Hospital pathology laboratories cut frozen tissue while the surgeon waits, and our dealers ask us for a machine of our own. We want a floor-standing, hand-cranked cryostat microtome: a microtome in a refrigerated chamber with a window. We plan 400 a year.

1. The chamber reaches −30 °C in a room at 30 °C, with a clear view of the blade.
2. It cuts sections from 2 to 50 µm, from specimens up to 30 mm across and 10 mm high. Total feed is at least 20 mm. A powered approach covers that in 45 s or less.
3. The specimen's face tilts at least 5° in any direction. The blade's clearance angle adjusts over at least 8°.
4. It takes low-profile disposable blades, 80 × 8 × 0.25 mm. Sections are picked up on 75 × 25 mm slides.
5. At least eight specimens can freeze at once, one of them at −50 °C.
6. Reckon with 30 N of cutting force. The handle needs no more than 20 N. The wheel locks for specimen changes and then holds against 50 N on the handle.
7. The operator sits. Knee room is at least 200 mm deep, measured from the front edge at 600 mm height.
8. It stands in a bay 850 mm wide and 850 mm deep, weighs no more than 150 kg, and one person can roll it.
9. It runs from a 120 V, 15 A outlet and draws no more than 12 A continuously.
10. It defrosts itself. Melt water goes to a vessel that comes out at the front without tools. The chamber is wiped with 70% ethanol. The microtome comes out for service without breaking into the refrigeration.
11. Factory cost is at most $6,000, and tooling for the outer casing at most $25,000.

We machine, work sheet metal, weld, braze and assemble in house. Outside suppliers offer metal and resin casting, moulding, forging, extrusion, rubber, glass, springs, heat treatment, finishing, refrigeration parts and electronics.

## Design

**What the blade and the cold ask for**

Two things govern the design. The edge and the specimen must keep their places to a few microns, and everything round them sits at −30 °C while the operator's hand and knees do not.

A 30 mm specimen must clear the edge at both ends of the stroke. I allow 8° of head tilt and 10° of blade adjustment. The tilted specimen then reaches 21 mm from the axis, and the edge itself moves 2.7 mm up or down. With the edge 90 mm above the base and the stroke centred at 92 mm, a 59 mm stroke leaves about 4 mm at the tighter end. A 50 mm stroke would leave none.

**A wheel where the hand is, a crank where the cold is**

The whole microtome stands in the chamber, so specimen, blade and slideway share one temperature. The simplest drive puts the handwheel directly on the crankshaft. But the crankshaft lies 478 mm behind the front edge, too far back for a seated operator to turn all day. I put the wheel 321 mm further forward and 95 mm higher. A 1:1 toothed belt behind the right panel joins the two shafts.

The crank's radius is 29.5 mm and the handle's is 80 mm. A 30 N cut therefore takes 30 × 29.5 / 80 = 11 N at the hand, before friction. The carriage's weight would add to that on every rise. A steel half-ring of 2.13 kg in the wheel, its centre 40 mm from the axis, gives 0.84 N·m against carriage and handle.

For knee room the chamber's front slopes back underneath. The lower front panel stands 280 mm behind the hood's front edge.

**Microns from a cam**

A stepper could do the fine feed too. On a 1.5 mm pitch spindle, a common 1.8° step is 7.5 µm, so 2 µm would hang on microsteps held by current in the cold. I use a lever and a one-way clutch instead. One micron is 0.24° of spindle. On a 55 mm lever that is 0.23 mm at the nose, which a milled cam can set. The knob has 24 detents from 0 to 60 µm.

A bronze counter nut, sprung with about 25 N, takes up the thread's play. The stepper is kept for the approach: 28 rpm gives 0.7 mm/s. Driven backward, it slips the clutch's hub in the lever.

The specimen cylinder is hardened 420 stainless steel, ground to 29.93 mm for its 30 mm bronze bushes. The carriage runs on preloaded cross-roller guides.

**Holding tissue and blade**

The specimen disc clamps in a ball-jointed head. The blade lies under a hardened pressure plate 72 mm wide, rocked shut by an eccentric. The upper body shifts 12 mm each way to bring up fresh edge. A segment in a 70 mm radius cradle sets the clearance angle. Sections slide down a 60 mm way under a glass plate, and a slide is laid there by hand once the glass is folded aside.

That glass ends 0.2 mm short of the edge, and the blade stands 5 mm past it on each side. So between cuts, with the wheel locked, a folded steel guard goes over the whole edge. It stands on the holder's body beyond the blade's ends and keeps 3 mm from the edge. While cutting goes on, it lies on the shelf cover.

The used blade is pushed out, not picked out. Opening the clamp lifts the pressure plate's nose by 0.26 × 34 / 22 = 0.4 mm, which leaves about 0.6 mm above the blade's seat. A steel strip 0.4 mm thick, 5 mm wide and 130 mm long pushes the blade out to the right, where a magnet on a brush takes it. Strip and brush aren't in the model yet, and must be drawn and packed with each machine.

**Keeping heat out, and frost off the glass**

The welded stainless liner has about 0.8 m² of wall, most of it behind 35 mm of foam or more. At 60 K that leaks about 0.8 × 0.025 / 0.035 × 60 = 34 W. The window opening of 0.12 m² passes about as much again. Peltier modules alone are near their limit at 60 K, so a hermetic compressor cools the chamber. One Peltier module gives two of the ten freezing stations their extra cold.

Metal supports would spoil this. Four stainless pillars of 24 mm would carry about 33 W through the floor, where acetal ones carry under 1 W. An acetal coupling breaks the path along the drive shaft, and it lets the microtome lift away.

The pane is coated glass. Between its busbars it has 2.2 × 470 / 300 = 3.4 Ω, so 12 V gives 42 W against fogging.

For defrosting, one valve sends hot gas to the evaporator and another to the shelf. The floor falls 1.5° to a drain, a heated gutter serves the evaporator, and both lead to a bottle in the front niche.

A pressure switch opens at 25 bar. The thinnest-walled pipe, 9.52 × 0.7 mm copper, then sees 2.5 × 8.12 / 1.4 = 14.5 MPa from pressure, and about 20 MPa more when the compressor kicks. Annealed copper is allowed about 41 MPa.

**A casing without steel moulds**

At 400 a year, injection moulds for a hood 600 mm wide would use up the tooling budget. Hood, fascia and footrest are cast polyurethane from resin moulds. That asks for walls near 6 mm, draft, and loose cores at the side openings. The flat and folded panels are laser-cut steel, powder coated, and need no tooling.

**How the rest is made**

- Liner, waste tray, blade guard and the covers inside the chamber are 1 mm stainless sheet, bent at a radius of one thickness. The liner is welded before the foam rises round it.
- The microtome's frame and the blade holder's main blocks are milled 6061 aluminium, not yet anodised in the model. Inside corners are round, and bores that must align are cut in one setting.
- Shafts are turned stainless steel. The spindle's clutch journal, the specimen cylinder and the blade clamp's eccentric are hardened and ground.
- Refrigerant pipes are copper, bent where they turn, and brazed.

**What we buy**

We buy compressor, condenser, valves, bearings, cross-roller guides, belt and pulleys, roller clutch, stepper, power supply, relays, displays and castors. The castors are rated 70 kg each, against 45 kg when three carry the 135 kg.

**Building it**

1. Compressor, condenser and castors go on the plinth.
2. The liner is welded and fitted with its evaporator and shelf, then foamed. Deck and belt drive follow.
3. The chamber goes onto its uprights. The circuit is brazed, evacuated and charged, and the side panels go on.
4. The microtome is built aside, lowered in and slid onto the coupling.
5. Shelf cover, blade guard and rim go on, and the microtome is screwed to its pillars. Waste tray and blade holder follow, then window, electronics, remaining panels, hood and wheel.

**Against the brief**

1. −30 °C and a clear window: to be tested.
2. Sections: settings from 1 to 60 µm, accuracy to be tested. Specimen size: met, with about 4 mm clear at worst. Feed: met, 25 mm. Approach: met, 20 mm in 29 s.
3. Head tilt: met, 8°. Clearance angle: met, 0 to 10°.
4. Blade and slide: met. The 108 mm seat takes the 80 mm blade, and a 25 mm slide fits the 31 mm between edge and cheeks.
5. Stations: met, ten. −50 °C: to be tested.
6. Handle force: 11 N plus friction, to be tested. Lock: met with the hood closed, since the hood carries the catch. 50 N on the handle puts 43 N on the 8 mm bolt and at most 43 MPa in its 5.5 mm neck. Even tripled by the notch, that is under the 205 MPa or so at which 303 stainless yields.
7. Knee room: met, 280 mm.
8. Bay: met, 730 mm wide over the handle and 754 mm deep over the cord gland, about 785 mm with the cord's bend. The open hood takes about 895 mm, so the machine is rolled forward for service. Mass: 135 kg by reckoning against 150 kg, not shown until it is weighed. Rolling by one person: to be tested.
9. Supply: the 12 A breaker can carry somewhat more for long, so it doesn't prove the limit. The running and starting currents are to be tested.
10. Defrosting: to be tested. Bottle: met, 188 mm wide in a 200 mm niche and 6 mm below the drains. Ethanol: stainless liner and trays suit it; cast rim, bare ceiling foam and felt are to be tested. Microtome removal: to be tested. Four screws free it once its leads are unplugged, and the refrigeration stays closed, but its 342 mm base must be tipped out through a 280 mm opening, with the hood open and blade holder, waste tray, pane, lamp and grille out. That path must be worked out in the model first.
11. Factory and tooling cost: not costed. Both must be priced before release.

Weak spots, which stay open:
- The blade guard is loose, and covers the edge only when somebody sets it there. The wheel lock stops the specimen, not a careless finger. A guard hinged to the holder must replace the loose one.
- The blade clamp holds by friction alone. Its cam's slope of 0.19 / 4.74 = 0.04 is below steel's friction of about 0.1, but the lever needs a catch if cutting shakes it loose.
- The compressor's 15 A slow fuse sits behind a 12 A breaker, so on a long overload the breaker goes first and stops the whole machine. A smaller fuse must be chosen to suit the starting current.
- The compressor uses R404A, whose high warming potential may restrict where we can sell. The markets are still to be named; where it is barred, compressor, expansion valve and charge must change.

design.py (build123d, millimetres) builds the pieces and their assembly, and ends with product, the parts list, where each made piece names the folder of its shop programs. Its other words: bodies: what moves as one, the first standing still; joins: how the copies of a body hold; joints: a tree, each at 0 in the pose drawn; stops: copies that meet at the end of a range; loops: pins that close a linkage; couples: gears, screws, belts and cables; followers: pushed along until they touch; springs: their two ends; cables: drawn only; order: each copy with the way it comes from, and how far; show: about six seconds of the product at work; window: a spring in windows of both bodies; slings: cloth or cord fast to two bodies; carries: the load of its use; yearly: how many are made in a year; spec: the ratings, loads, sizes and flows of such a product. Part 1 of 5:

FILE: design.py
"""Floor-standing cryostat microtome. The operator sits at -x, with the handwheel at the right hand (-y)."""
from functools import cache
from itertools import count
from math import asin, cos, degrees, hypot, radians, sin, sqrt, tan

from build123d import *


X, Y, Z = Vector(1, 0, 0), Vector(0, 1, 0), Vector(0, 0, 1)
ADD, CUT, KEEP = Mode.ADD, Mode.SUBTRACT, Mode.INTERSECT
PITCH = {3: 0.5, 4: 0.7, 5: 0.8, 6: 1, 8: 1.25, 10: 1.5, 12: 1.75}
REAMED = {3: 2.98, 4: 3.98, 5: 4.98, 6: 5.98, 8: 7.98}  # undersize reamers, for pressed dowels
BOTH, CLINCH = (-1, 1), 5.4  # hole of an M4 clinch nut


def at(point, way=Z, across=None):
    """The place whose z axis points along way."""
    return Plane(origin=point, x_dir=across, z_dir=way).location


def on(frame, *point):
    return (frame * Pos(*point)).position


def polar(r, angle):
    return r * cos(radians(angle)), r * sin(radians(angle))


# Cabinet
HALF, DEPTH, PLINTH_FOOT, PLINTH_TOP = 300, 450, 35, 95
SKIN, PANEL, PLINTH_SHEET = 1.5, 2, 3
SEAM_Z, SEAM_SLOPE, SEAM_GAP = 974, 6.5, 13
TOP = Pos(0, 0, SEAM_Z) * Rot(0, -SEAM_SLOPE, 0)


def seam(x, above=0):
    return x, SEAM_Z + x * tan(radians(SEAM_SLOPE)) + above / cos(radians(SEAM_SLOPE))


BACK, NOSE, KNEE_Z, KNEE_SLOPE = DEPTH - SKIN, -236.5, 628, 39.5
CHIN_Z = KNEE_Z + (SKIN - NOSE) * tan(radians(KNEE_SLOPE))
KNEE = Pos(SKIN, 0, KNEE_Z) * Rot(0, KNEE_SLOPE + 180, 0)
MIDDLE, FLANGE_Y, DECK_Z = DEPTH / 2, 282, 640
VENT_D, VENT_X, VENT_Z, VENT_FOOT = 8, 11.1, 17, 130
LOW_ROWS, HIGH_ROWS = [14, 15] + [16] * 11 + [15, 14, 12], [13, 14, 14, 14, 14, 13]  # holes to each side of the middle one
INTAKE_Z, INTAKE_D = 235, 238
COVER_L, COVER_H, BLANK_Z, VENTED_Z = 348, 114, 783, 494
COVER_HOLES = [(-167, 0), (167, 0), (0, -52), (0, 52)]
FRONT_SCREWS = [(0, s * FLANGE_Y, z) for z in (594, 358, 121) for s in BOTH]  # the first two also hold the deck
KNEE_SCREWS = [KNEE * Pos(d, s * FLANGE_Y, SKIN) for d in (35, 275) for s in BOTH]
REAR_SCREWS = [(DEPTH, s * 257, z) for z in (690, 990, 450, 390, 130) for s in BOTH]  # likewise
SILL_SCREWS = [(x, s * 284, PLINTH_TOP + PANEL) for s in BOTH for x in (70, 430)]
RIM_SCREWS = [(u, s * FLANGE_Y) for s in BOTH for u in (-150, -110, 120, 380)]  # the first two also hold the drive plate
CASTORS = [(x, s * y, PLINTH_TOP - PLINTH_SHEET) for x, y in ((376, 266), (34, 188)) for s in BOTH]  # the rear pair is fixed; the front pair swivels
CASTOR_R, CASTOR_TRAILS, CASTOR_ARCH = 35, (0, 0, 22, 22), (52, 72)
AXLES = [(x + trail, y, CASTOR_R) for (x, y, _), trail in zip(CASTORS, CASTOR_TRAILS)]
UPRIGHTS = [(420, -190, 180), (420, 190, 180), (32, -135, 0), (120, 254, -90)]  # their bolts, and the way they face
FRAME_SCREWS = [(x, y, PLINTH_TOP + PANEL) for x, y, _ in UPRIGHTS]
FEET = [(43, s * 262) for s in BOTH]
FOOTREST_SCREWS = [(PLINTH_SHEET, y, 60) for y in (-260, 0, 260)]
FASCIA_SCREWS = [(NOSE, s * 200, z) for s in BOTH for z in (880, 920)]
STRIP_SCREWS = [(NOSE - SKIN, -225 + 90 * k, 966) for k in range(6)]
NICHE_Y, NICHE_Z, NICHE_DEPTH = (24, 224), (125, 375), 105
NICHE_SCREWS = [(x, y, PLINTH_TOP + SKIN) for x in (20, 80) for y in (NICHE_Y[0] - 14, NICHE_Y[1] + 14)]
MESH, MESH_PITCH, MESH_COUNT, MESH_Z = 9, 15, 32, 360
FUSE_Z, GLAND_Y, RESET_Y, SELECTOR_Y = 480, -107, -55, -8
FUSES_Y = [28 + 25 * k for k in range(5)]
FUSE_SCREWS = [(DEPTH, -36, FUSE_Z + s * 28) for s in BOTH]
EARTH_STUD, DECK_STUD = (BACK - PANEL, -80, FUSE_Z), (380, -120, DECK_Z - PANEL)
CLEAT_SCREWS = [(BACK - PANEL, 284, z) for z in (252, 348)]
LOOM_HOLES, LOOM_COLLARS = [(424, s * 280) for s in BOTH], [(426, s * 275.5) for s in BOTH]  # in deck and rim

# Hood and window; u and w run along and square to the seam
WALL, HOOD_FRONT, HOOD_BACK = 6, -280, 453
HUMP, HUMP_R, CREASE, DECK_SLOPE = (315, 962), 241, (108, 1086), 11
KEYPAD = at((140, 0, 1145), (-sin(radians(51)), 0, cos(radians(51))), -Y)
HOOD_DECK = Pos(CREASE[0], 0, CREASE[1]) * Rot(0, -DECK_SLOPE, 0)
FEED_PAD = HOOD_DECK * Pos(-105, 268, 0)
KEYS = [(x, -14) for x in (-171, -99, -73, -36, -14, 8, 30, 80)] + [(63, 15), (96, 15)]
DISPLAYS = [(-170, 15, 38), (-86, 15, 38), (-3, 15, 58)]
KEY_POSTS = [(-194, -22), (-194, 22), (-128, -22), (-128, 22), (-54, -22), (-50, 22), (42, 22), (52, -22), (114, -22), (114, 22)]
KEY_PLATE, KEY_FOIL, KEY_FACE, KEY_GAP, BOARD = 1.5, 0.15, (524, 72, 4), 8, 1.6
BREAKER = at((281, -286, 1117), -Y, X)
BREAKER_HOLES, BREAKER_TAB = [(a * 6.5, b * 17) for a in BOTH for b in BOTH], 36
HOOD_FAN = TOP * at((HOOD_BACK, 170, 82), X, Y)
FAN_HOLES = [(a * 25, b * 25) for a in BOTH for b in BOTH]
HOOD_SCREW_U, HOOD_SCREW_W, HOOD_SCREW_Y = -81, 42, 296
HINGE_U, HINGE_W, HINGE_Y, HOOD_OPEN = HOOD_BACK - WALL, 8, (-205, 0, 205), 90
RIM_FLANGE, TRACK_W, RIM_W, OPENING = 12, 40, 48, (-180, 100)
STAY_FOOT, STAY_HEAD = (360, 284, RIM_FLANGE), (300, 284, 60)
PANE_FRONT, PANE_L, PANE_HALF, PANE, WINDOW_TRAVEL, SEAL_U = -200, 310, 245, 5, 260, (-150, 260)
CONTACTS, BUSBAR = [(85, s * 238) for s in BOTH], 0.2  # of the heated pane
GRIP_SECTION = [(0, 0), (18, 0), (18, 3), (9, 3, 2), (9, 16, 2), (0, 16, 1), (0, 13, 1), (6, 13, 1), (6, 3, 1), (0, 3)]
GRILLE_SCREWS = [(OPENING[1] - 1, y, 22) for y in (-170, 0, 170)]
LAMP_U, LAMP_SCREWS_Y = 135, (-190, -130)
LAMP_LEAD = (LAMP_U, sum(LAMP_SCREWS_Y) / 2, 24)
CHAMBER_FAN, CHAMBER_FAN_HOLES = at((325, -62, 0), -Z, X), [(-32, s * 80) for s in BOTH]  # under the ceiling
FAN_BOSSES = [on(CHAMBER_FAN, *q, 0) for q in CHAMBER_FAN_HOLES]
TRAY_SCREWS = [(u, s * 256, RIM_W + PANEL) for u in (150, 395) for s in BOTH]
CONTROL_AT, SUPPLY_AT, RELAYS_AT = (275, -20), (275, 150), (275, -160)
MODULE_SCREWS = [(u + s * 86, v) for u, v in (SUPPLY_AT, RELAYS_AT) for s in BOTH]
CONTROL_L, CONTROL_W = 120, 160
CONTROL_POSTS = [(a * 54, b * 74) for a in BOTH for b in (-1, 0, 1)]
TERMINALS = {"supply": (40, 62), "peltier": (40, 22), "motor": (40, -14), "relays": (40, -58), "display": (-40, 60), "feed keys": (-40, 36), "sensor": (-40, -14), "fan": (-40, -62),
             "chamber fan": (-40, -38), "window": (40, 42), "feed ends": (-40, 12), "gutter": (40, -36)}
DISPLAY_PLUG, CABLE_CLAMPS = (-128, 0), [(398, v) for v in (-235, 20, 235)]
CHAMBER_LEAD = (392, 60)

# Chamber and cooling
LINER_HALF, SUMP_Z, SUMP_HALF, FALL, LINER_BACK, FOAM_HALF = 228, 693, 15, 1.5, 395, 264
DRAIN, DRAIN_END = (55, 124), 345


def floor_z(x):
    """The floor falls to a channel across the drain."""
    return SUMP_Z + max(abs(x - DRAIN[0]) - SUMP_HALF, 0) * tan(radians(FALL))


LINER = [seam(-186), (-186, 830), *((x, floor_z(x)) for x in (-22, DRAIN[0] - SUMP_HALF, DRAIN[0] + SUMP_HALF, LINER_BACK)), seam(LINER_BACK)]
POST_SHOULDER = 52.4
SPOUT, SPOUT_Z, GUTTER_HALF, GUTTER_H, GUTTER_Y = (374, 168), (600, 768.8), 20, 14, (-358, 14)
GUTTER = Pos(*SPOUT, 769) * Rot(-FALL, 0, 0)
HOSE_END = (DRAIN[0] + 18, DRAIN[1])
HOSE = [(*SPOUT, SPOUT_Z[0] + 18), (*SPOUT, 578), (345, HOSE_END[1], 565), (*HOSE_END, 470), (*HOSE_END, 311)]
COIL_PROBES = [(-10, s * 64) for s in BOTH]
COIL_X, COIL_Z, COIL_PITCH, COIL_ROWS, COIL_END = 373, 811, 32, 6, 150
FIN, FIN_PITCH, FIN_COUNT, FIN_W, FIN_Y = 0.3, 8, 36, 36, -150
COIL_PLATES_Y = (FIN_Y - 3, FIN_Y + FIN_PITCH * (FIN_COUNT - 1) + 3)
COIL_MID = COIL_Z + COIL_PITCH * (COIL_ROWS - 1) / 2
COIL_SCREWS = [(LINER_BACK + 1, y + s * 14, COIL_MID + z) for y, s in zip(COIL_PLATES_Y, BOTH) for z in (-64, 64)]
SHELF_X, SHELF_Z, STATION_Z = (50, 240), (760, 784), 792
LEFT_ROW, RIGHT_ROW, STATIONS = 194, 156, (75, 125, 158, 189, 220)
SHELF_SCREWS = [(x, LINER_HALF + 1, 772) for x in (70, 220)]
PELTIER_X, PELTIER_Z, PELTIER_LEAD = 100, 772, (122, 184)
PELTIER_SCREWS = [(PELTIER_X + s * 20, LEFT_ROW + s * 10, SHELF_Z[0]) for s in BOTH]
PIPE, PIPE_R, SOCKET = 6.35, 16, 8
SHELF_PIPE_Z, RETURN_Y = SHELF_Z[0] + 3.2, LEFT_ROW - 2 * PIPE_R
COMPRESSOR, DISCHARGE, SUCTION, INLET = (300, 120), (215, 40, 300), (205, 120, 280), (310, RETURN_Y, 550)
ACCUMULATOR, ACCUMULATOR_L, BULB_Z, LOOP_Z, PROCESS = (COIL_X, 218, 403), 110, 560, (160, 340), (395, 120, 260)
COIL_TEE, RISER_END = (COIL_X, LEFT_ROW, SHELF_PIPE_Z), 570
COMPRESSOR_SCREWS = [(COMPRESSOR[0] + a * 90, COMPRESSOR[1] + b * 35, PLINTH_TOP + 14) for a in BOTH for b in BOTH]
CONDENSER_Y, CONDENSER_TOP, DRIER_X = -240, 375, 310
CONDENSER_SCREWS = [(MIDDLE + s * 150, y, PLINTH_TOP + 2) for s in BOTH for y in (-240, -220)]
GAS_TEE, VALVE_L = (DISCHARGE[0], CONDENSER_Y, CONDENSER_TOP + 30 + SOCKET), 100
SHELF_COIL = [(COIL_X - SOCKET, LEFT_ROW, SHELF_PIPE_Z), (62, LEFT_ROW, SHELF_PIPE_Z), (62, RETURN_Y, SHELF_PIPE_Z), (INLET[0], RETURN_Y, SHELF_PIPE_Z), INLET]
COIL_TOP = COIL_Z + COIL_PITCH * (COIL_ROWS - 1)
PIPES = {  # outside diameter, wall, bend radius, corners
    "Hairpin": (8, 0.8, PIPE_R, [(0, 0, 0), (0, -330, 0), (0, -330, COIL_PITCH), (0, 0, COIL_PITCH)]),
    "Return bend": (PIPE, 0.8, PIPE_R, [(0, -SOCKET, 0), (0, 24, 0), (0, 24, COIL_PITCH), (0, -SOCKET, COIL_PITCH)]),
    "Shelf coil": (PIPE, 0.8, PIPE_R, SHELF_COIL),
    "Coil inlet": (PIPE, 0.8, PIPE_R, [(COIL_X, COIL_END - SOCKET, COIL_Z), (COIL_X, LEFT_ROW, COIL_Z), (COIL_X, LEFT_ROW, SHELF_PIPE_Z + SOCKET)]),
    "Suction pipe": (9.52, 0.7, 28, [(COIL_X, COIL_END - SOCKET, COIL_TOP), *((*ACCUMULATOR[:2], z) for z in (COIL_TOP, ACCUMULATOR[2] + ACCUMULATOR_L - SOCKET))]),
    "Suction loop": (9.52, 0.7, 28, [*((*ACCUMULATOR[:2], z) for z in (ACCUMULATOR[2] + SOCKET, LOOP_Z[0])), *((128, ACCUMULATOR[1], z) for z in LOOP_Z),
                                     *((x, SUCTION[1], LOOP_Z[1]) for x in (128, SUCTION[0])), SUCTION]),  # 20 MPa when the compressor kicks by 2
    "Defrost pipe": (PIPE, 0.8, PIPE_R, [*((x, y, GAS_TEE[2]) for x, y in ((GAS_TEE[0], CONDENSER_Y + VALVE_L), (GAS_TEE[0], -100), (COIL_X, -100))),
                                         (COIL_X, -100, 545), (COIL_X, LEFT_ROW, 545), (COIL_X, LEFT_ROW, RISER_END + SOCKET)]),
    "Discharge pipe": (PIPE, 0.8, PIPE_R, [(DISCHARGE[0], y, z) for y, z in ((32, 320), (32, 465), (CONDENSER_Y, 465), (CONDENSER_Y, GAS_TEE[2] + SOCKET))]),
    "Hot gas pipe": (PIPE, 0.8, PIPE_R, [(DISCHARGE[0], 48, 412), (DISCHARGE[0], 48, 460), (DISCHARGE[0], RETURN_Y + 8, 460), (INLET[0], RETURN_Y + 8, 460), (INLET[0], RETURN_Y + 8, 530)]),
    "Liquid pipe": (PIPE, 0.8, PIPE_R, [(DRIER_X, y, z) for y, z in ((CONDENSER_Y, 489), (CONDENSER_Y, 540), (-60, 540), (-60, 400), (RETURN_Y - 8, 400), (RETURN_Y - 8, 448))]),
}
EXTRACTOR_REACH, EXTRACTOR_ANGLE, EXTRACTOR_Z, EXTRACTOR_LIFT = 45, 135, 858, 25
EXTRACTOR = Pos(STATIONS[0], LEFT_ROW, EXTRACTOR_Z) * Rot(0, 0, EXTRACTOR_ANGLE)
EXTRACTOR_PIVOT = on(EXTRACTOR, -EXTRACTOR_REACH, 0, 0)
BRACKET_SCREWS = [(EXTRACTOR_PIVOT.X + s * 14, LINER_HALF, EXTRACTOR_Z - 9) for s in BOTH]

# Microtome
MICROTOME = Pos(131, -15, 730)
BASE_X, BASE_Y, BASE, PLATE_H = (-124, 218), (-112, 58), 20, 200
EAR_X, EAR_HALF, EAR = 190, 14, 24  # its rear screws stand outside the cover
STROKE, FEED, OVERRUN, FEED_PITCH, MID_Z = 59, 25, 1, PITCH[10], 92
CYLINDER_D = 29.93  # pressing closes its bushes by 0.034, and -35 C by 0.02 more: 0.016 of play is left
CYLINDER_END, NUT_X, NUT_L, COUNTER_NUT_X = 107, 88, 16, (65, 75)
NUT_PINS = (sum(COUNTER_NUT_X) / 2, NUT_X + NUT_L / 2)
END_SWITCHES = [(CYLINDER_END - x, 0, 15.5) for x in (0, FEED)]  # they see the cylinder's rear end, one overrun before each stop
CRANK_X, YOKE_Z, HANDLE_ANGLE = 67, -20, 7
CARRIAGE = MICROTOME * Pos(0, 0, MID_Z + STROKE / 2 * sin(radians(HANDLE_ANGLE)))
CARRIAGE_X, KEY_X, RAIL_X, RAIL_Y, LEVER_X, SPRING_Y = (22, 112), 51, 32, 30, 136.5, 19
RAIL_W, COLUMN_X = 11, (18, 118)
LEVER_ARM, NOSE_R, CAM_R = 55, 4, 10
MICRONS = [*range(11), *range(12, 21, 2), *range(25, 61, 5)]  # one detent each
CLICK, SET_CLICKS, DETENT_R, INDEX = 12, 10, 12, 318
DIAL_SWEEP, DIAL_STOP_R = CLICK * (len(MICRONS) - 1), 7
KNOB_Z = MID_Z + STROKE / 2 + NOSE_R + CAM_R
DIAL = MICROTOME * at((0, -LEVER_ARM, KNOB_Z), X, -Z) * Rot(0, 0, -SET_CLICKS * CLICK)
POSTS = [(-30, -95), (-30, 40), *((EAR_X, y + s * 13) for y, s in zip(BASE_Y, BOTH))]
UPRIGHT_SCREWS = [(37, 44), (97, 44), (55, -60), (79, -60), (7.5, 35), (7.5, -90)]  # column, crank block, front plate
CASE_SCREWS = [(x, y, -10) for y in BASE_Y for x in (50, 160)]
SENSOR, MOTOR_LEAD = (45, BASE_Y[1], 150), (195, 35, PLATE_H + 0.5)
WASTE_SECTION, WASTE_Y = [(-87, 14), (-87, 1), (-2, 1), (-2, 30)], (BASE_Y[0] + 3, BASE_Y[1] - 3)
RAILS = [Pos(CRANK_X - RAIL_X, RAIL_Y, 0), Pos(CRANK_X + RAIL_X, RAIL_Y, 0) * Rot(0, 180, 0)]
FIXED_HOLES, MOVING_HOLES = [(-6, 6, z) for z in (-60, -20, 20, 60)], [(6, 0, z) for z in (-20, 20)]
PRELOAD_SCREWS = [(CRANK_X + RAIL_X + RAIL_W, RAIL_Y + 1, MID_Z + z) for _, _, z in FIXED_HOLES]
FEED_SCREWS, MOTOR_X, SHUTTER_Z = [(s * 10, s * 26.5) for s in BOTH], 175, 32
JOURNAL, CLUTCH = (129.5, 152.5), (-6.5, 8.5)  # the spindle's ground end; the ends of the HFL0615 clutch, from the lever's middle
COUPLING_X = LEVER_X + CLUTCH[1] + 0.5
MOTOR_HOLES = [(a * 15.5, b * 15.5) for a in BOTH for b in BOTH]  # NEMA 17
HEAD = CARRIAGE * at((-25, 0, 0), -X, Z)
BALL_R, HEAD_FACE, HEAD_TILT, STEM_D, STEM_L = 11, 29, 8, 6, 14
JOINT_SCREW, DISC_SCREW, HEAD_LEVER = (Rot(0, 0, a) * at((0, 0, z), X, Y) for a, z in ((-35, 0), (30, 21), (-85, 14)))

# Blade holder; its origin lies under the blade's edge. FACE runs down the pressure plate, SEAT down the blade
HOLDER = MICROTOME * Pos(-88.3, 0, 0)
EDGE_Z, SEAT_LEAN, FACE_LEAN, BLADE, SECTION_GAP, SECTION_HALF = 90, 25, 47, 0.25, 0.1, 30
SEAT, FACE = (at((0, 0, EDGE_Z), (-cos(radians(a)), 0, sin(radians(a))), (-sin(radians(a)), 0, -cos(radians(a)))) for a in (SEAT_LEAN, FACE_LEAN))
DOVETAIL_X, DOVETAIL_Z, BODY_HALF, JAW_HALF, BACK_RELIEF = -31, 24, 54, 36, 10
CRADLE_Z, CRADLE_R, TILT = 86, 70, 5  # the segment swings in its cradle: 0 to 10 degrees of clearance
DRAW_Y, DRAW_SEAT_R, DRAW_HEAD_Z = 19, 62.5, 23.66
HOLDER_TRAVEL, SHIFT_TRAVEL, SHIFT_PIN_Y, BASE_CLAMP_Z, SHIFT_CLAMP_Z = 12, 12, 36, 8, 22
FOOT_HALF, FOOT_X, BASE_CLAMP_X, TEE_X = BODY_HALF + SHIFT_TRAVEL, (-50, -12), -20, (-32, -2)
HOLDER_STOP, SHIFT_STOP = (TEE_X[0] - HOLDER_TRAVEL - 2, 0), (DOVETAIL_X + 7, 0)
JAW_SPRING, JAW_PIVOT, JAW_CAM, LEDGE = 30, (38, -4), (60, -13.3), 0.4
ECCENTRIC, ECCENTRIC_D, ECCENTRIC_HALF = polar(0.2, 160), 9.48, JAW_HALF + 0.5
GLASS_AXIS, LUG_SCREWS, GLASS_HALF = (-45, 17), (56, 64), 35
GLASS_ARM, GLASS_CLAMP = (21, 36), (25, GLASS_HALF, 2.2)
TEE_SCREWS = [(sum(TEE_X) / 2 + s * 8, 0) for s in BOTH]

# Handwheel and belt drive; z runs outward along each shaft, x toward the handle
WHEEL_AT, WHEEL_R, WHEEL_Y, HANDLE_R, PIN_R, LOCK_R, LOCK_TRAVEL = (-123, 897), 103, -308, 80, 14, 92, 12
CRANK_AT = (on(MICROTOME, CRANK_X, 0, 0).X, on(MICROTOME, 0, 0, MID_Z + YOKE_Z).Z)
WHEEL_AXIS, CRANK_AXIS = (at((x, 0, z), -Y, -X) * Rot(0, 0, -HANDLE_ANGLE) for x, z in (WHEEL_AT, CRANK_AT))
WHEEL = WHEEL_AXIS * Pos(0, 0, -WHEEL_Y)
HOUSINGS = [at((x, -FOAM_HALF, z), -Y, X) for x, z in (WHEEL_AT, CRANK_AT)]
HOUSING_HOLES, WEIGHT_HOLES = [polar(31, a) for a in (90, 210, 330)], [polar(56, a) for a in (135, 225)]
PULLEY_R, IDLER_AT, IDLER_THROW = 23.3, (90, 804), 6  # HTD 5M, 30 teeth
IDLER = at((IDLER_AT[0], -FOAM_HALF, IDLER_AT[1]), -Y, X)
BEARING_SEAT = 31.99  # 32 M7, for 6002
BEARING_SPAN, SNAP_RING = 36, (2.1, 3.2)  # over a pair; the faces of the ISO 464 snap ring, from the bearing's face
SEAT_HALF = BEARING_SPAN / 2 - SNAP_RING[1]
BEARINGS = [axis * at((0, 0, z), way) for axis, first in ((WHEEL_AXIS, 234), (CRANK_AXIS, 234), (CRANK_AXIS, 57)) for z, way in ((first, Z), (first + BEARING_SPAN, -Z))]


# Features. "x" sections are drawn in (y, z), "y" in (x, z), "z" in (x, y); a third number rounds that corner.

def spot(axis, u, v, w):
    return Vector({"x": (w, u, v), "y": (u, w, v), "z": (u, v, w)}[axis])


def rounded(points, radii, closed=True):
    """A wire through the points, with its corners rounded."""
    corners = []
    for k, (p, r) in enumerate(zip(points, radii)):
        a, b = (points[k - 1] - p).normalized(), (points[(k + 1) % len(points)] - p).normalized()
        half = radians(a.get_angle(b)) / 2
        corners.append((p + a * (r / tan(half)), p + (a + b).normalized() * (r / sin(half) - r), p + b * (r / tan(half))) if r else (p,))
    edges = []
    for this, following in zip(corners, corners[1:] + corners[:closed]):
        edges += [Edge.make_three_point_arc(*this)] if len(this) > 1 else []
        edges += [Edge.make_line(this[-1], following[0])] if (this[-1] - following[0]).length > 1e-5 else []
    return Wire(edges)


def section(axis, points, level=0):
    return Face(rounded([spot(axis, *p[:2], level) for p in points], [sum(p[2:]) for p in points]))


def prism(axis, points, span, mode=ADD):
    extrude(section(axis, points, min(span)), max(span) - min(span), dir=spot(axis, 0, 0, 1), mode=mode)


def oblong(u, v, r=0):
    return [(u[0], v[0], r), (u[1], v[0], r), (u[1], v[1], r), (u[0], v[1], r)]


def about(half, middle=0):
    return middle - half, middle + half


def block(x, y, z, mode=ADD, r=0):
    prism("z", oblong(x, y, r), z, mode)


def rods(d, places, way, length, mode=ADD):
    add([Solid.make_cylinder(d / 2, length, Plane(origin=p, z_dir=way)) for p in places], mode=mode)


def holes(d, places, way, depth):
    rods(d, places, way, depth, CUT)


def tapped(d, places, way, depth):
    """Blind threads, with the core hole three pitches deeper."""
    holes(d, places, way, depth)
    holes(round(d - PITCH[d] + 0.01, 1), places, way, depth + 3 * PITCH[d])


def spin(points, mode=ADD):
    revolve(section("y", points), Axis.Z, mode=mode)


def steps(start, *lengths, bore=0, edge=0.4):
    """A turned piece along z from (diameter, end) pairs, with its ends chamfered."""
    points, z = [], start
    for d, end in lengths:
        points += [(d / 2, z), (d / 2, end)]
        z = end
    (r0, z0), (r1, z1) = points[0], points[-1]
    if edge:
        points = [(r0 - edge, z0), (r0, z0 + edge), *points[1:-1], (r1, z1 - edge), (r1 - edge, z1)]
    spin([(bore / 2, z0), *points, (bore / 2, z1)])


def shifted(points, gaps, closed=True):
    """The corners of a line whose sides are each moved to their left by a gap."""
    p = [Vector(*q[:2]) for q in points]
    normals = [Z.cross(b - a).normalized() for a, b in zip(p, p[1:] + p[:closed])]
    out = []
    for k, q in enumerate(p):
        i, j = (k - 1, k) if closed else (max(k - 1, 0), min(k, len(normals) - 1))
        m, n, c = normals[i], normals[j], normals[i].dot(normals[j])
        q += m * gaps[i] if i == j else (m * (gaps[i] - c * gaps[j]) + n * (gaps[j] - c * gaps[i])) / (1 - c * c)
        out.append((q.X, q.Y))
    return out


def folded(axis, points, t, span):
    """Sheet bent at a radius of one thickness; the metal lies to the right of the points."""
    p = [Vector(*q) for q in points]
    left = [(b - a).cross(c - b).Z > 0 for a, b, c in zip(p, p[1:], p[2:])]
    near = [(*q, r) for q, r in zip(points, [0, *(t if k else 2 * t for k in left), 0])]
    far = [(*q, r) for q, r in zip(shifted(points, [-t] * len(p), False), [0, *(2 * t if k else t for k in left), 0])]
    prism(axis, near + far[::-1], span)


def pan(axis, points, level, t, flanges):
    """Sheet with its outside at level and square flanges toward the sign of t: {side: (height, short at its start, short at its end)}."""
    r, up = abs(t), spot(axis, 0, 0, t / abs(t))
    floor = shifted(points, [2 * r * (k in flanges) for k in range(len(points))])
    prism(axis, floor, (level, level + t))
    for k, (height, first, last) in flanges.items():
        a, b = floor[k], floor[(k + 1) % len(floor)]
        run = spot(axis, b[0] - a[0], b[1] - a[1], 0)
        out, start = spot(axis, b[1] - a[1], a[0] - b[0], 0).normalized(), spot(axis, *a, level) + run.normalized() * first
        corners = [start + out * u + up * v for u, v in ((0, 0), (2 * r, 0), (2 * r, height), (r, height), (r, r), (0, r))]
        extrude(Face(rounded(corners, [0, 2 * r, 0, 0, r, 0])), run.length - first - last, dir=run.normalized())


def pad(place, length, width, r, depth, taper=0, mode=ADD):
    with BuildSketch(Plane(place)) as face:
        RectangleRounded(length, width, r)
    extrude(face.sketch, depth, taper=taper, mode=mode)


def way_of(place):
    return Plane(place).z_dir


def run_of(d, corners, r, bore=0, mode=ADD):
    """A round section along the corners, bent at radius r."""
    points = [Vector(q) for q in corners]
    mouth = Plane(origin=points[0], z_dir=points[1] - points[0])
    face = Face(Wire.make_circle(d / 2, mouth), [Wire.make_circle(bore / 2, mouth)] if bore else [])
    sweep(face, rounded(points, [0, *[r] * (len(points) - 2), 0], False), mode=mode)


def engrave(ticks, inward):
    for start, end in ticks:
        run = Vector(end) - Vector(start)
        extrude(at(start, run, inward) * section("z", [(0, -0.3), (0.3, 0), (0, 0.3)]), run.length, dir=run.normalized(), mode=CUT)


# Cabinet

def vents(rows, foot):
    return [(VENT_X * k, foot + VENT_Z * row) for row, n in enumerate(rows) for k in range(-n, n + 1)]


def castor_arches(span):
    """Room for the front castors to swivel under the footrest"""
    half, top = CASTOR_ARCH
    for _, y, _ in CASTORS[2:]:
        prism("x", oblong(about(half, y), (0, top), 20), span, CUT)


def make_plinth():
    drop = PLINTH_TOP - PLINTH_FOOT
    with BuildPart() as p:
        pan("z", oblong((0, DEPTH), about(HALF)), PLINTH_TOP, -PLINTH_SHEET, {k: (drop, 0, 0) for k in range(4)})
        for s in BOTH:  # the side skirts close the corners
            block((0, DEPTH), (s * HALF, s * (HALF - PLINTH_SHEET)), (PLINTH_FOOT, PLINTH_TOP - 7))
        castor_arches((0, PLINTH_SHEET))
        holes(9, CASTORS, Z, PLINTH_SHEET)
        holes(13, [(*f, PLINTH_TOP) for f in FEET], -Z, PLINTH_SHEET)
        holes(6.6, SILL_SCREWS + COMPRESSOR_SCREWS + CONDENSER_SCREWS + FRAME_SCREWS, -Z, 20)
        holes(CLINCH, NICHE_SCREWS, -Z, 6)
        holes(4.5, FOOTREST_SCREWS, -X, PLINTH_SHEET)
    return p.part


def make_footrest():
    def plan(inset):
        return [(-inset, -HALF + inset), (-inset, HALF - inset), (-92 + inset, HALF - inset, 80 - inset), (-150 + inset, 0, 1100), (-92 + inset, -HALF + inset, 80 - inset)]

    def tread(x):
        return PLINTH_TOP + x * tan(radians(14))

    ribs = [(x + dx, tread(x + dx) - dz) for x in range(-126, -10, 18) for dx, dz in ((-4, 0), (-1, 3), (1, 3), (4, 0))]
    with BuildPart() as hollow:
        prism("z", plan(8), (PLINTH_FOOT, PLINTH_TOP))
        prism("y", [(-150, 0), (-20, 0), (-20, tread(-20) - 11), (-150, tread(-150) - 11)], about(HALF), KEEP)
        for _, y, _ in FOOTREST_SCREWS:  # webs
            block((-150, 0), about(5, y), (0, PLINTH_TOP), CUT)
    with BuildPart() as p:
        prism("z", plan(0), (PLINTH_FOOT, PLINTH_TOP))
        prism("y", [(0, 0), (-150, 0), (-150, tread(-150)), *ribs, (0, PLINTH_TOP)], about(HALF + 1), KEEP)
        add(hollow.part, mode=CUT)
        castor_arches((-26, 0))
        holes(3.3, FOOTREST_SCREWS, -X, 20)
    return p.part


def side_panel(s):
    """What both side panels share; s is the sign of their y."""
    outline = [(SKIN, PLINTH_TOP), (BACK, PLINTH_TOP), seam(BACK), seam(NOSE), (NOSE, CHIN_Z), (SKIN, KNEE_Z)]
    pan("y", outline, s * HALF, -s * PANEL, {0: (25, 0, 0), 1: (52, 0, 0), 2: (28, 0, 0), 3: (20, 4, 6), 4: (30, 6, 24), 5: (30, 24, 0)})
    tip = [on(KNEE, 13, 0, w) for w in (-6, 0)]
    prism("y", [(SKIN, KNEE_Z), (SKIN, KNEE_Z - 13), (12, KNEE_Z - 13), (12, KNEE_Z + 10), *((q.X, q.Z) for q in tip)], (s * HALF, s * (HALF - PANEL)))
    holes(4.5, FRONT_SCREWS[:2], X, 5)
    holes(CLINCH, FRONT_SCREWS[2:], X, 5)
    holes(4.5, REAR_SCREWS[:2], -X, 5)
    holes(CLINCH, REAR_SCREWS[2:], -X, 5)
    holes(CLINCH, [k.position for k in KNEE_SCREWS], -way_of(KNEE), 5)
    holes(6.6, SILL_SCREWS, -Z, PANEL)
    holes(4.5, [on(TOP, *q, 0) for q in RIM_SCREWS[:2]], -way_of(TOP), PANEL)
    holes(CLINCH, [on(TOP, *q, 0) for q in RIM_SCREWS[2:]], -way_of(TOP), PANEL)
    pad(TOP * Pos(LOOM_COLLARS[0][0], s * 274, 0), 24, 26, 4, -PANEL, mode=CUT)  # for the rim's collar


def make_right_panel():
    field = [(x, z) for x, z in vents(LOW_ROWS, VENT_FOOT) if hypot(x, z - INTAKE_Z) > INTAKE_D / 2 + VENT_D]
    with BuildPart() as p:
        side_panel(-1)
        holes(INTAKE_D, [(MIDDLE, -HALF, INTAKE_Z)], Y, PANEL)
        holes(42, [(WHEEL_AT[0], -HALF, WHEEL_AT[1])], Y, PANEL)
        for z in (BLANK_Z, VENTED_Z):
            prism("y", oblong(about(160, MIDDLE), about(47, z), 4), (-HALF, PANEL - HALF), CUT)
            rods(14, [(MIDDLE + u, -HALF, z + v) for u, v in COVER_HOLES[2:]], Y, PANEL)
            holes(CLINCH, [(MIDDLE + u, -HALF, z + v) for u, v in COVER_HOLES], Y, PANEL)
        holes(VENT_D, [(MIDDLE + x, -HALF, z) for x, z in field], Y, PANEL)
    return p.part


def make_left_panel():
    field = vents(LOW_ROWS, VENT_FOOT) + vents([n + 2 for n in HIGH_ROWS], VENTED_Z - 2.5 * VENT_Z)
    with BuildPart() as p:
        side_panel(1)
        holes(4.5, CLEAT_SCREWS, X, PANEL)
        holes(VENT_D, [(MIDDLE + x, HALF, z) for x, z in field], -Y, PANEL)
    return p.part


def make_blank_cover():
    with BuildPart() as p:
        pad(Pos(), COVER_L, COVER_H, 4, SKIN)
        holes(4.5, COVER_HOLES, Z, SKIN)
    return p.part


def make_vent_cover():
    with BuildPart() as p:
        add(make_blank_cover())
        holes(VENT_D, vents(HIGH_ROWS, -2.5 * VENT_Z), Z, SKIN)
    return p.part


def make_front_panel():
    with BuildPart() as p:
        folded("y", [(NOSE, 976), (NOSE, CHIN_Z), (SKIN, KNEE_Z), (SKIN, PLINTH_TOP)], SKIN, about(HALF - 2))
        for s in BOTH:  # only a strip rises under the hood
            block(about(5, NOSE), (s * 265, s * HALF), (seam(NOSE)[1], 980), CUT)
        prism("x", oblong(NICHE_Y, NICHE_Z, 5), (0, SKIN), CUT)
        holes(4.5, FRONT_SCREWS + STRIP_SCREWS, X, SKIN)
        holes(4.5, FASCIA_SCREWS, -X, SKIN)
        holes(4.5, [k.position for k in KNEE_SCREWS], -way_of(KNEE), SKIN)
    return p.part


def mesh_holes():
    """The rear panel's square vents, as (y, z); they leave a land round the fuse strip."""
    line = [MESH_PITCH * (k - (MESH_COUNT - 1) / 2) for k in range(MESH_COUNT)]
    return [(y, MESH_Z + z) for z in line for y in line if abs(y) > 160 or abs(MESH_Z + z - FUSE_Z) > 40]


def make_rear_panel():
    squares = [section("z", oblong(about(MESH / 2, y), about(MESH / 2, z))).outer_wire() for y, z in mesh_holes()]
    rounds = [Wire.make_circle(2.25, Plane((y, z, 0))) for _, y, z in REAR_SCREWS + FUSE_SCREWS]
    window = section("z", oblong((-130, 144), about(20, FUSE_Z))).outer_wire()
    outline = section("z", oblong(about(272), (PLINTH_TOP, 1023))).outer_wire()
    with BuildPart() as p:
        extrude(Face(outline, [window, *rounds, *squares]), SKIN, dir=Z, clean=False)
    return p.part


def make_fuse_strip():
    with BuildPart() as p:
        block((-140, 154), about(36), (0, PANEL), r=3)
        holes(16.2, [(GLAND_Y, 0), (SELECTOR_Y, 0)], Z, PANEL)
        holes(12.2, [(y, 0) for y in (RESET_Y, *FUSES_Y)], Z, PANEL)
        holes(CLINCH, [(y, z - FUSE_Z) for _, y, z in FUSE_SCREWS], Z, PANEL)
        holes(4, [(EARTH_STUD[1], 0)], Z, PANEL)
    return p.part


def make_niche():
    (right, left), (floor, roof), foot = NICHE_Y, NICHE_Z, PLINTH_TOP + SKIN
    with BuildPart() as p:
        pan("x", oblong((right - SKIN, left + SKIN), (floor - SKIN, roof + SKIN)), NICHE_DEPTH, -SKIN, {k: (NICHE_DEPTH - 2, 0, 0) for k in range(4)})
        folded("x", [(right, roof - 5), (right, PLINTH_TOP), (right - 22, PLINTH_TOP)], SKIN, (8, 92))
        folded("x", [(left + SKIN, roof - 5), (left + SKIN, foot), (left + 22, foot)], SKIN, (8, 92))
        holes(4.5, NICHE_SCREWS, -Z, SKIN)
        holes(16, [(*DRAIN, roof)], Z, SKIN)
        holes(13.2, [(*HOSE_END, roof)], Z, SKIN)
    return p.part


def post_places(z):
    return [(on(MICROTOME, *q, 0).X, on(MICROTOME, *q, 0).Y, z) for q in POSTS]


def floor_holes(play):
    """Ways for the drains and the pipes."""
    for d, place in ((12, DRAIN), (10, SPOUT), (PIPE, INLET), (8, COIL_TEE), (PIPES["Suction pipe"][0], ACCUMULATOR)):
        holes(d + play, [(*place[:2], DECK_Z - PANEL)], Z, 70)


DRIVE_SCREWS = [(x, -286, DECK_Z + 4) for x in (110, 240)]


def make_deck():
    with BuildPart() as p:
        folded("y", [(SKIN + PANEL, 580), (SKIN + PANEL, DECK_Z), (BACK - 2 * PANEL, DECK_Z), (BACK - 2 * PANEL, 704)], PANEL, about(HALF - 4.5))
        holes(CLINCH, FRONT_SCREWS[:2], X, 8)
        holes(CLINCH, REAR_SCREWS[:2], -X, 8)
        holes(6.6, post_places(DECK_Z), -Z, PANEL)
        holes(5.5, DRIVE_SCREWS, -Z, 8)
        holes(4, [DECK_STUD], Z, PANEL)
        holes(20, [(*q, DECK_Z) for q in LOOM_HOLES], -Z, PANEL)
        holes(6, [(x, y, DECK_Z) for x, y, _ in UPRIGHTS], -Z, PANEL)
        floor_holes(4)
    return p.part


def make_upright():  # carries the deck
    ends = (PLINTH_TOP, DECK_Z - PANEL)
    with BuildPart() as p:
        pan("x", oblong(about(20), ends), -18, PANEL, {0: (30, 0, 0), 1: (20, 25, 25), 2: (30, 0, 0)})
        holes(6.6, [(0, 0)], Z, DECK_Z)
    return p.part


def bow(inset, back):
    """The plan of hood and fascia."""
    return [(back, inset - HALF), (back, HALF - inset), (inset - 257, HALF - inset, 16 - inset), (HOOD_FRONT - 16 + inset, 0, 1900), (inset - 257, inset - HALF, 16 - inset)]


def make_fascia():
    back = NOSE - SKIN
    with BuildPart() as hollow:
        prism("z", bow(WALL, back), (866, 934))
    with BuildPart() as p:
        prism("z", bow(0, back), (820, 960))
        prism("y", [(back, 825), seam(back), seam(-290), (-290, 868)], about(HALF + 1), KEEP)
        add(hollow.part, mode=CUT)
        rods(12, [(back, y, z) for _, y, z in FASCIA_SCREWS], -X, 28)
        holes(3.3, FASCIA_SCREWS, -X, 18)
    return p.part


def hood_form(inset):
    """The hood's body, less a wall of inset."""
    r, fall, rear = HUMP_R - inset, radians(DECK_SLOPE), [on(TOP, HOOD_BACK - inset, 0, w) for w in (-100, 200)]
    deck = [(x, CREASE[1] + (x - CREASE[0]) * tan(fall) - inset / cos(fall)) for x in (200, -320)]
    with BuildPart() as p:
        with BuildSketch(Plane.XZ) as side:
            with Locations(HUMP):
                Circle(r)
            Polygon((-320, 900), (200, 900), *deck, align=None)
            Polygon((-320, rear[0].Z), *((q.X, q.Z) for q in rear), (-320, rear[1].Z), align=None, mode=KEEP)
            fillet(side.vertices().sort_by_distance(CREASE)[0], 8 + inset)
            fillet(side.vertices().sort_by(Axis.Y)[-1], 65 - inset)
        extrude(amount=HALF + 5, both=True)
        extrude(section("z", bow(inset, 480), 940), 280, taper=0.6, mode=KEEP)
        fillet([e for e in p.edges() if e.bounding_box().max.Z > 941 and is_sharp(p.part, e)], 11 - inset)
    return p.part


def is_sharp(part, edge):
    a, b = [f.normal_at(edge @ 0.5) for f in part.faces() if any(edge.is_same(e) for e in f.edges())]
    return a.get_angle(b) > 20


def window_well(grow):
    with BuildPart() as p:
        loft([TOP * section("z", oblong((front - grow, back + grow), about(half + grow), 6 + grow), w) for front, back, half, w in ((-203, 88, 236, RIM_W), (-215, 122, 246, 106))])
    return p.part


def make_hood():
    shelf, lock = Pos(320, 0, 1168), on(Pos(WHEEL_AT[0], -HALF, WHEEL_AT[1]), 0, 0, LOCK_R)
    with BuildPart() as room:
        add(hood_form(WALL))
        add(window_well(WALL), mode=CUT)
        pad(shelf * Pos(0, 0, -WALL), 400, 460 + 2 * WALL, 12, 50, -12, CUT)
        pad(BREAKER * Pos(0, 40, -WALL), 126, 178, 12, 20, mode=CUT)
        extrude(TOP * Pos(STAY_HEAD) * section("z", oblong(about(8), (-6, 14))), 140, dir=Z, mode=CUT)
    with BuildPart() as p:
        add(hood_form(0))
        pad(KEYPAD, 536, 82, 6, -24, -14)
        fillet(p.edges(Select.NEW), 10)
        pad(shelf, 160, 460, 8, 50, -12, CUT)
        fillet(p.edges(Select.NEW), 3)
        pad(BREAKER, 114, 85, 9, 16, -18, CUT)
        fillet(p.edges(Select.NEW), 6)
        split(bisect_by=Plane(TOP).offset(SEAM_GAP))
        add(room.part, mode=CUT)
        add(window_well(0), mode=CUT)
        pad(BREAKER, 26, 16, 6, -WALL, mode=CUT)
        holes(3.4, [on(BREAKER, *q, 0) for q in BREAKER_HOLES], Y, WALL)
        pad(KEYPAD * Pos(-40, 0, 0), 326, 64, 3, -30, mode=CUT)
        holes(58, [HOOD_FAN.position], -way_of(HOOD_FAN), WALL)
        holes(4.5, [on(HOOD_FAN, *q, 0) for q in FAN_HOLES], -way_of(HOOD_FAN), WALL)
        holes(5, [on(TOP, HOOD_BACK, y, 30) for y in HINGE_Y], -way_of(HOOD_FAN), WALL)
        for s in BOTH:
            holes(5, [on(TOP, HOOD_SCREW_U, s * HALF, HOOD_SCREW_W)], Y * -s, 10)
            holes(9, [on(TOP, HOOD_SCREW_U, s * HOOD_SCREW_Y, HOOD_SCREW_W)], Y * s, 5)
        holes(3.3, [on(TOP, *STAY_HEAD)], way_of(TOP), 15)
        pad(FEED_PAD, 24, 7, 2, -WALL, mode=CUT)  # for the keypad's tail and plug
        holes(14, [on(BREAKER, BREAKER_TAB + 4, 0, 0)], Y, WALL)  # for the plate's earth tab
        holes(15.1, [lock], Y, 10)  # seat of the wheel's catch
    return p.part


def make_rim():
    """The chamber's top: window track, lamp seat and ceiling. It lies in the seam's frame."""
    level = TOP.inverse()
    front = [on(level, NOSE, 0, z) for z in (940, 1000)]
    with BuildPart() as p:
        block((-229, 436), about(290), (0, RIM_FLANGE), r=4)
        block((-245, 412), about(265), (0, RIM_W), r=4)
        block(about(12, HOOD_SCREW_U), about(292.5), (0, RIM_W + 2), r=3)
        prism("y", [*((q.X, q.Z) for q in front), (-260, 60), (-260, -10)], about(HALF), CUT)
        block(OPENING, about(222), (0, 60), CUT, 4)
        block((PANE_FRONT, PANE_FRONT + PANE_L + WINDOW_TRAVEL), about(PANE_HALF + 0.3), (TRACK_W, 60), CUT)
        block(SEAL_U, about(PANE_HALF + 2.5), (TRACK_W, 60), CUT)
        block((165, 380), about(222), (0, 30), CUT, 6)
        for s in BOTH:
            block((410, 445), (s * 234, s * 290), (0, RIM_FLANGE), r=4)
            holes(5, [(HOOD_SCREW_U, s * 292.5, HOOD_SCREW_W)], Y * -s, 11)
        for s, (u, v) in zip(BOTH, CONTACTS):
            block((PANE_FRONT, PANE_FRONT + PANE_L + WINDOW_TRAVEL), about(4, v), (TRACK_W - 0.6, TRACK_W), CUT)
            holes(5, [(u, v, TRACK_W)], -Z, 23)
            holes(4, [(u, v, TRACK_W - 20)], Y * s, 28)
        for d, mode in ((22, ADD), (16, CUT)):  # collars lead the looms past the panels' edges and the seam
            rods(d, [(*q, RIM_FLANGE) for q in LOOM_COLLARS], -Z, RIM_FLANGE + 6, mode)
        rods(14, FAN_BOSSES, Z, 30)
        holes(3.3, FAN_BOSSES, Z, 18)
        holes(7, [LAMP_LEAD[:2]], Z, LAMP_LEAD[2] + 4)  # the lamp's lead stays out of the chamber
        holes(6, [LAMP_LEAD], -Y, 110)
        holes(4.5, RIM_SCREWS, Z, RIM_FLANGE)
        holes(14, [CHAMBER_LEAD], Z, RIM_W)
        holes(24, [(*CHAMBER_LEAD, RIM_W)], -Z, 3)
        holes(3.3, TRAY_SCREWS, -Z, 18)
        holes(3.3, [STAY_FOOT[:2]] + [(426, y) for y in HINGE_Y] + [(LAMP_U, y) for y in LAMP_SCREWS_Y], Z, 14)
        holes(3.3, GRILLE_SCREWS, X, 18)
        holes(3.3, [on(level, *q) for q in STRIP_SCREWS], Plane(level).x_dir, 18)
    return p.part


def make_ceiling_foam():
    with BuildPart() as p:
        block((165, 380), about(222), (0, 15), r=6)
        holes(14.4, FAN_BOSSES, Z, 15)
    return p.part


def make_window():  # coated float glass, 2.2 ohms a square: 42 W at 12 V; the coat on its underside is not drawn
    with BuildPart() as p:
        block((0, PANE_L), about(PANE_HALF), (0, PANE), r=3)
    return p.part


def make_window_grip():
    with BuildPart() as p:
        prism("y", GRIP_SECTION, about(228))
    return p.part


def make_window_seal():
    with BuildPart() as p:
        block(SEAL_U, about(4), (0, 3))
    return p.part


def make_lamp_grille():
    with BuildPart() as p:
        folded("y", [(OPENING[1], 36), (OPENING[1], -46), (OPENING[1] + 40, -46)], 1, about(216))
        holes(4.5, GRILLE_SCREWS, X, 1)
        with BuildSketch(Plane.YZ.offset(OPENING[1])):
            with Locations((0, -17)), GridLocations(6, 0, 68, 1):
                SlotOverall(42, 3.5, rotation=90)
        extrude(amount=-1, mode=CUT)
    return p.part


def make_board_tray():
    with BuildPart() as p:
        block((135, 410), about(264), (0, PANEL), r=4)
        holes(4.5, [q[:2] for q in TRAY_SCREWS], Z, PANEL)
        holes(4.2, [(CONTROL_AT[0] + u, CONTROL_AT[1] + v) for u, v in CONTROL_POSTS], Z, PANEL)
        holes(CLINCH, MODULE_SCREWS, Z, PANEL)
        holes(20, [CHAMBER_LEAD], Z, PANEL)
    return p.part


def make_key_plate():
    with BuildPart() as p:
        pad(Pos(), *KEY_FACE, KEY_PLATE)
        for x, y in KEYS:
            block(about(8.3, x), about(8.3, y), (0, KEY_PLATE), CUT, 2.3)
        for x, y, length in DISPLAYS:
            block(about(length / 2 + 0.3, x), about(8.8, y), (0, KEY_PLATE), CUT, 1.3)
        holes(4.2, KEY_POSTS, Z, KEY_PLATE)
    return p.part


def make_key_foil():
    """It seals keys and displays: stuck to the plate, and free over the keys."""
    with BuildPart() as p:
        pad(Pos(), *KEY_FACE, KEY_FOIL)
    return p.part


def make_display_board():
    with BuildPart() as p:
        block((-200, 120), about(30), (0, BOARD))
        holes(3.2, KEY_POSTS, Z, BOARD)
    return p.part

def make_control_board():
    with BuildPart() as p:
        block(about(CONTROL_L / 2), about(CONTROL_W / 2), (0, BOARD))
        holes(3.2, CONTROL_POSTS, Z, BOARD)
    return p.part


def make_breaker_plate():
    with BuildPart() as p:
        pad(Pos(), 112, 83, 8, SKIN)
        pad(Pos(), 24.6, 14.6, 7, SKIN, mode=CUT)
        holes(3.4, BREAKER_HOLES, Z, SKIN)
    return p.part


def make_fan_grille():
    field = [(5 * (k + row % 2 / 2), 4.4 * row) for row in range(-6, 7) for k in range(-6, 7)]
    with BuildPart() as p:
        pad(Pos(), 62, 62, 4, 1)
        holes(4.5, FAN_HOLES, Z, 1)
        holes(3.5, [q for q in field if hypot(*q) < 27], Z, 1)
    return p.part


# Chamber and cooling

def liner_outline(r):
    return [(*q, r * (0 < k < len(LINER) - 1)) for k, q in enumerate(shifted(LINER, [-1] * len(LINER), False))]


def below_seam():
    split(bisect_by=Plane(TOP).offset(-0.3), keep=Keep.BOTTOM)


def make_liner():
    with BuildPart() as p:
        folded("y", [(x, z - 0.5 * (k in (0, len(LINER) - 1))) for k, (x, z) in enumerate(LINER)], 1, about(LINER_HALF))
        holes(18.2, post_places(DECK_Z), Z, 70)
        holes(4.5, COIL_SCREWS, -X, 1)
        floor_holes(0.15)
    return p.part


def make_left_wall():
    with BuildPart() as p:
        prism("y", liner_outline(2), (LINER_HALF, LINER_HALF + 1))
        below_seam()
        holes(5.5, SHELF_SCREWS, -Y, 1)
        holes(CLINCH, BRACKET_SCREWS, Y, 1)
    return p.part


def make_right_wall():
    with BuildPart() as p:
        prism("y", liner_outline(2), (-LINER_HALF, -LINER_HALF - 1))
        below_seam()
        holes(22, [on(CRANK_AXIS, 0, 0, LINER_HALF)], -Y, 1)
    return p.part


def foam_room():
    with BuildPart() as p:
        prism("y", [(x, z + 5 * (r == 0), r) for x, z, r in liner_outline(2)], about(LINER_HALF + 1))
    return p.part


def screw_caps():
    with BuildPart() as p:
        rods(11, [Vector(q) - Y for q in SHELF_SCREWS] + BRACKET_SCREWS, Y, 7)
        rods(9, [Vector(q) - X for q in COIL_SCREWS], X, 5)
    return p.part


def make_insulation():
    with BuildPart() as p:
        prism("y", [seam(-232), (-232, 826), (-6, DECK_Z), (432, DECK_Z), seam(432)], about(FOAM_HALF))
        add([foam_room(), screw_caps()], mode=CUT)
        holes(24, post_places(DECK_Z), Z, POST_SHOULDER)
        holes(18.2, post_places(DECK_Z), Z, 70)
        floor_holes(0)
        holes(44.2, [h.position for h in HOUSINGS], Y, 36)
        holes(74.2, [h.position for h in HOUSINGS], Y, 6.1)
    return p.part


def make_post():  # carries the microtome without a cold bridge
    with BuildPart() as p:
        steps(0, (24, POST_SHOULDER), (18, 70))
        tapped(6, [(0, 0, 0)], Z, 16)
        tapped(6, [(0, 0, 70)], -Z, 16)
    return p.part


def make_drain_tube():
    return make_round(DRAIN_END, (12, SUMP_Z), bore=10)


def make_spout():
    return make_round(SPOUT_Z[0], (10, SPOUT_Z[1]), bore=8)


def make_defrost_riser():
    return make_round(RISER_END, (8, SHELF_PIPE_Z - SOCKET), bore=6.4)


GUTTER_SECTION = [(-GUTTER_HALF, GUTTER_H), (-GUTTER_HALF, 0), (GUTTER_HALF, 0), (GUTTER_HALF, GUTTER_H)]


def make_gutter():  # under the evaporator
    with BuildPart() as p:
        folded("y", GUTTER_SECTION, 1, GUTTER_Y)
        holes(10.2, [(0, 0)], -Z, 1)
    return p.part


def trough_end(corners):
    with BuildPart() as p:
        prism("y", [(*q, r) for q, r in zip(shifted(corners, [-1] * 4, False), (0, 2, 2, 0))], (0, 1))
    return p.part


def make_gutter_end():
    return trough_end(GUTTER_SECTION)


def make_shaft_seal():
    with BuildPart() as p:
        steps(0, (38, 4), bore=17, edge=0)
    return p.part


def make_pipe(name):
    d, wall, r, corners = PIPES[name]
    with BuildPart() as p:
        run_of(d, corners, r, d - 2 * wall)
    return p.part


COIL_HOLES = [(0, COIL_Z - COIL_MID + COIL_PITCH * k) for k in range(COIL_ROWS)]


def make_evaporator_fins():
    half, length = COIL_PITCH * COIL_ROWS / 2, FIN_PITCH * (FIN_COUNT - 1) + FIN
    with BuildPart() as p:
        with Locations([(0, 0, FIN_PITCH * k + FIN / 2) for k in range(FIN_COUNT)]):
            Box(FIN_W, 2 * half, FIN)
        for s in BOTH:
            block(about(5), (s * half, s * (half - FIN)), (0, length))
        holes(7.98, COIL_HOLES, Z, length)
        holes(6.1, COIL_PROBES, Z, length)
    return p.part


def make_coil_plate():
    back = LINER_BACK - COIL_X
    with BuildPart() as p:
        folded("z", [(back, 22), (back, 0), (-FIN_W / 2, 0)], PANEL, about(COIL_PITCH * COIL_ROWS / 2))
        holes(8.2, [(0, 0, z) for _, z in COIL_HOLES], Y, PANEL)
        holes(6.2, [(x, 0, z) for x, z in COIL_PROBES], Y, PANEL)
        holes(CLINCH, [(back, 14, s * 64) for s in BOTH], -X, PANEL)
    return p.part


BARS = [(STATIONS[0], STATIONS[-1], RIGHT_ROW), (STATIONS[2], STATIONS[-1], LEFT_ROW)]


def island(first, last, y, r, z, mode=ADD):
    block((first - r, last + r), about(r, y), z, mode, r)


def make_freezing_shelf():
    bottom, top = SHELF_Z
    bend = SHELF_COIL[1][0]
    with BuildPart() as groove:  # for the cooling pipe
        for grow, mode in ((3.2, ADD), (-3.2, CUT)):
            block((bend - grow, 300), (RETURN_Y - grow, LEFT_ROW + grow), (bottom, bottom + 6.4), mode, PIPE_R + grow)
    with BuildPart() as p:
        block(SHELF_X, (138, LINER_HALF), SHELF_Z, r=3)
        for bar in BARS:
            island(*bar, 8.5, (top, STATION_Z))
        island(*STATIONS[:2], LEFT_ROW, 19, (PELTIER_Z, top), CUT)
        add(groove.part, mode=CUT)
        holes(6.3, [(x, y, STATION_Z) for first, _, y in BARS for x in STATIONS if x >= first], -Z, STEM_L + 2)
        holes(3.4, PELTIER_SCREWS, Z, 12)
        holes(6.3, [(*PELTIER_LEAD, bottom)], Z, 12)
        tapped(5, [(x, LINER_HALF, z) for x, _, z in SHELF_SCREWS], -Y, 10)
    return p.part
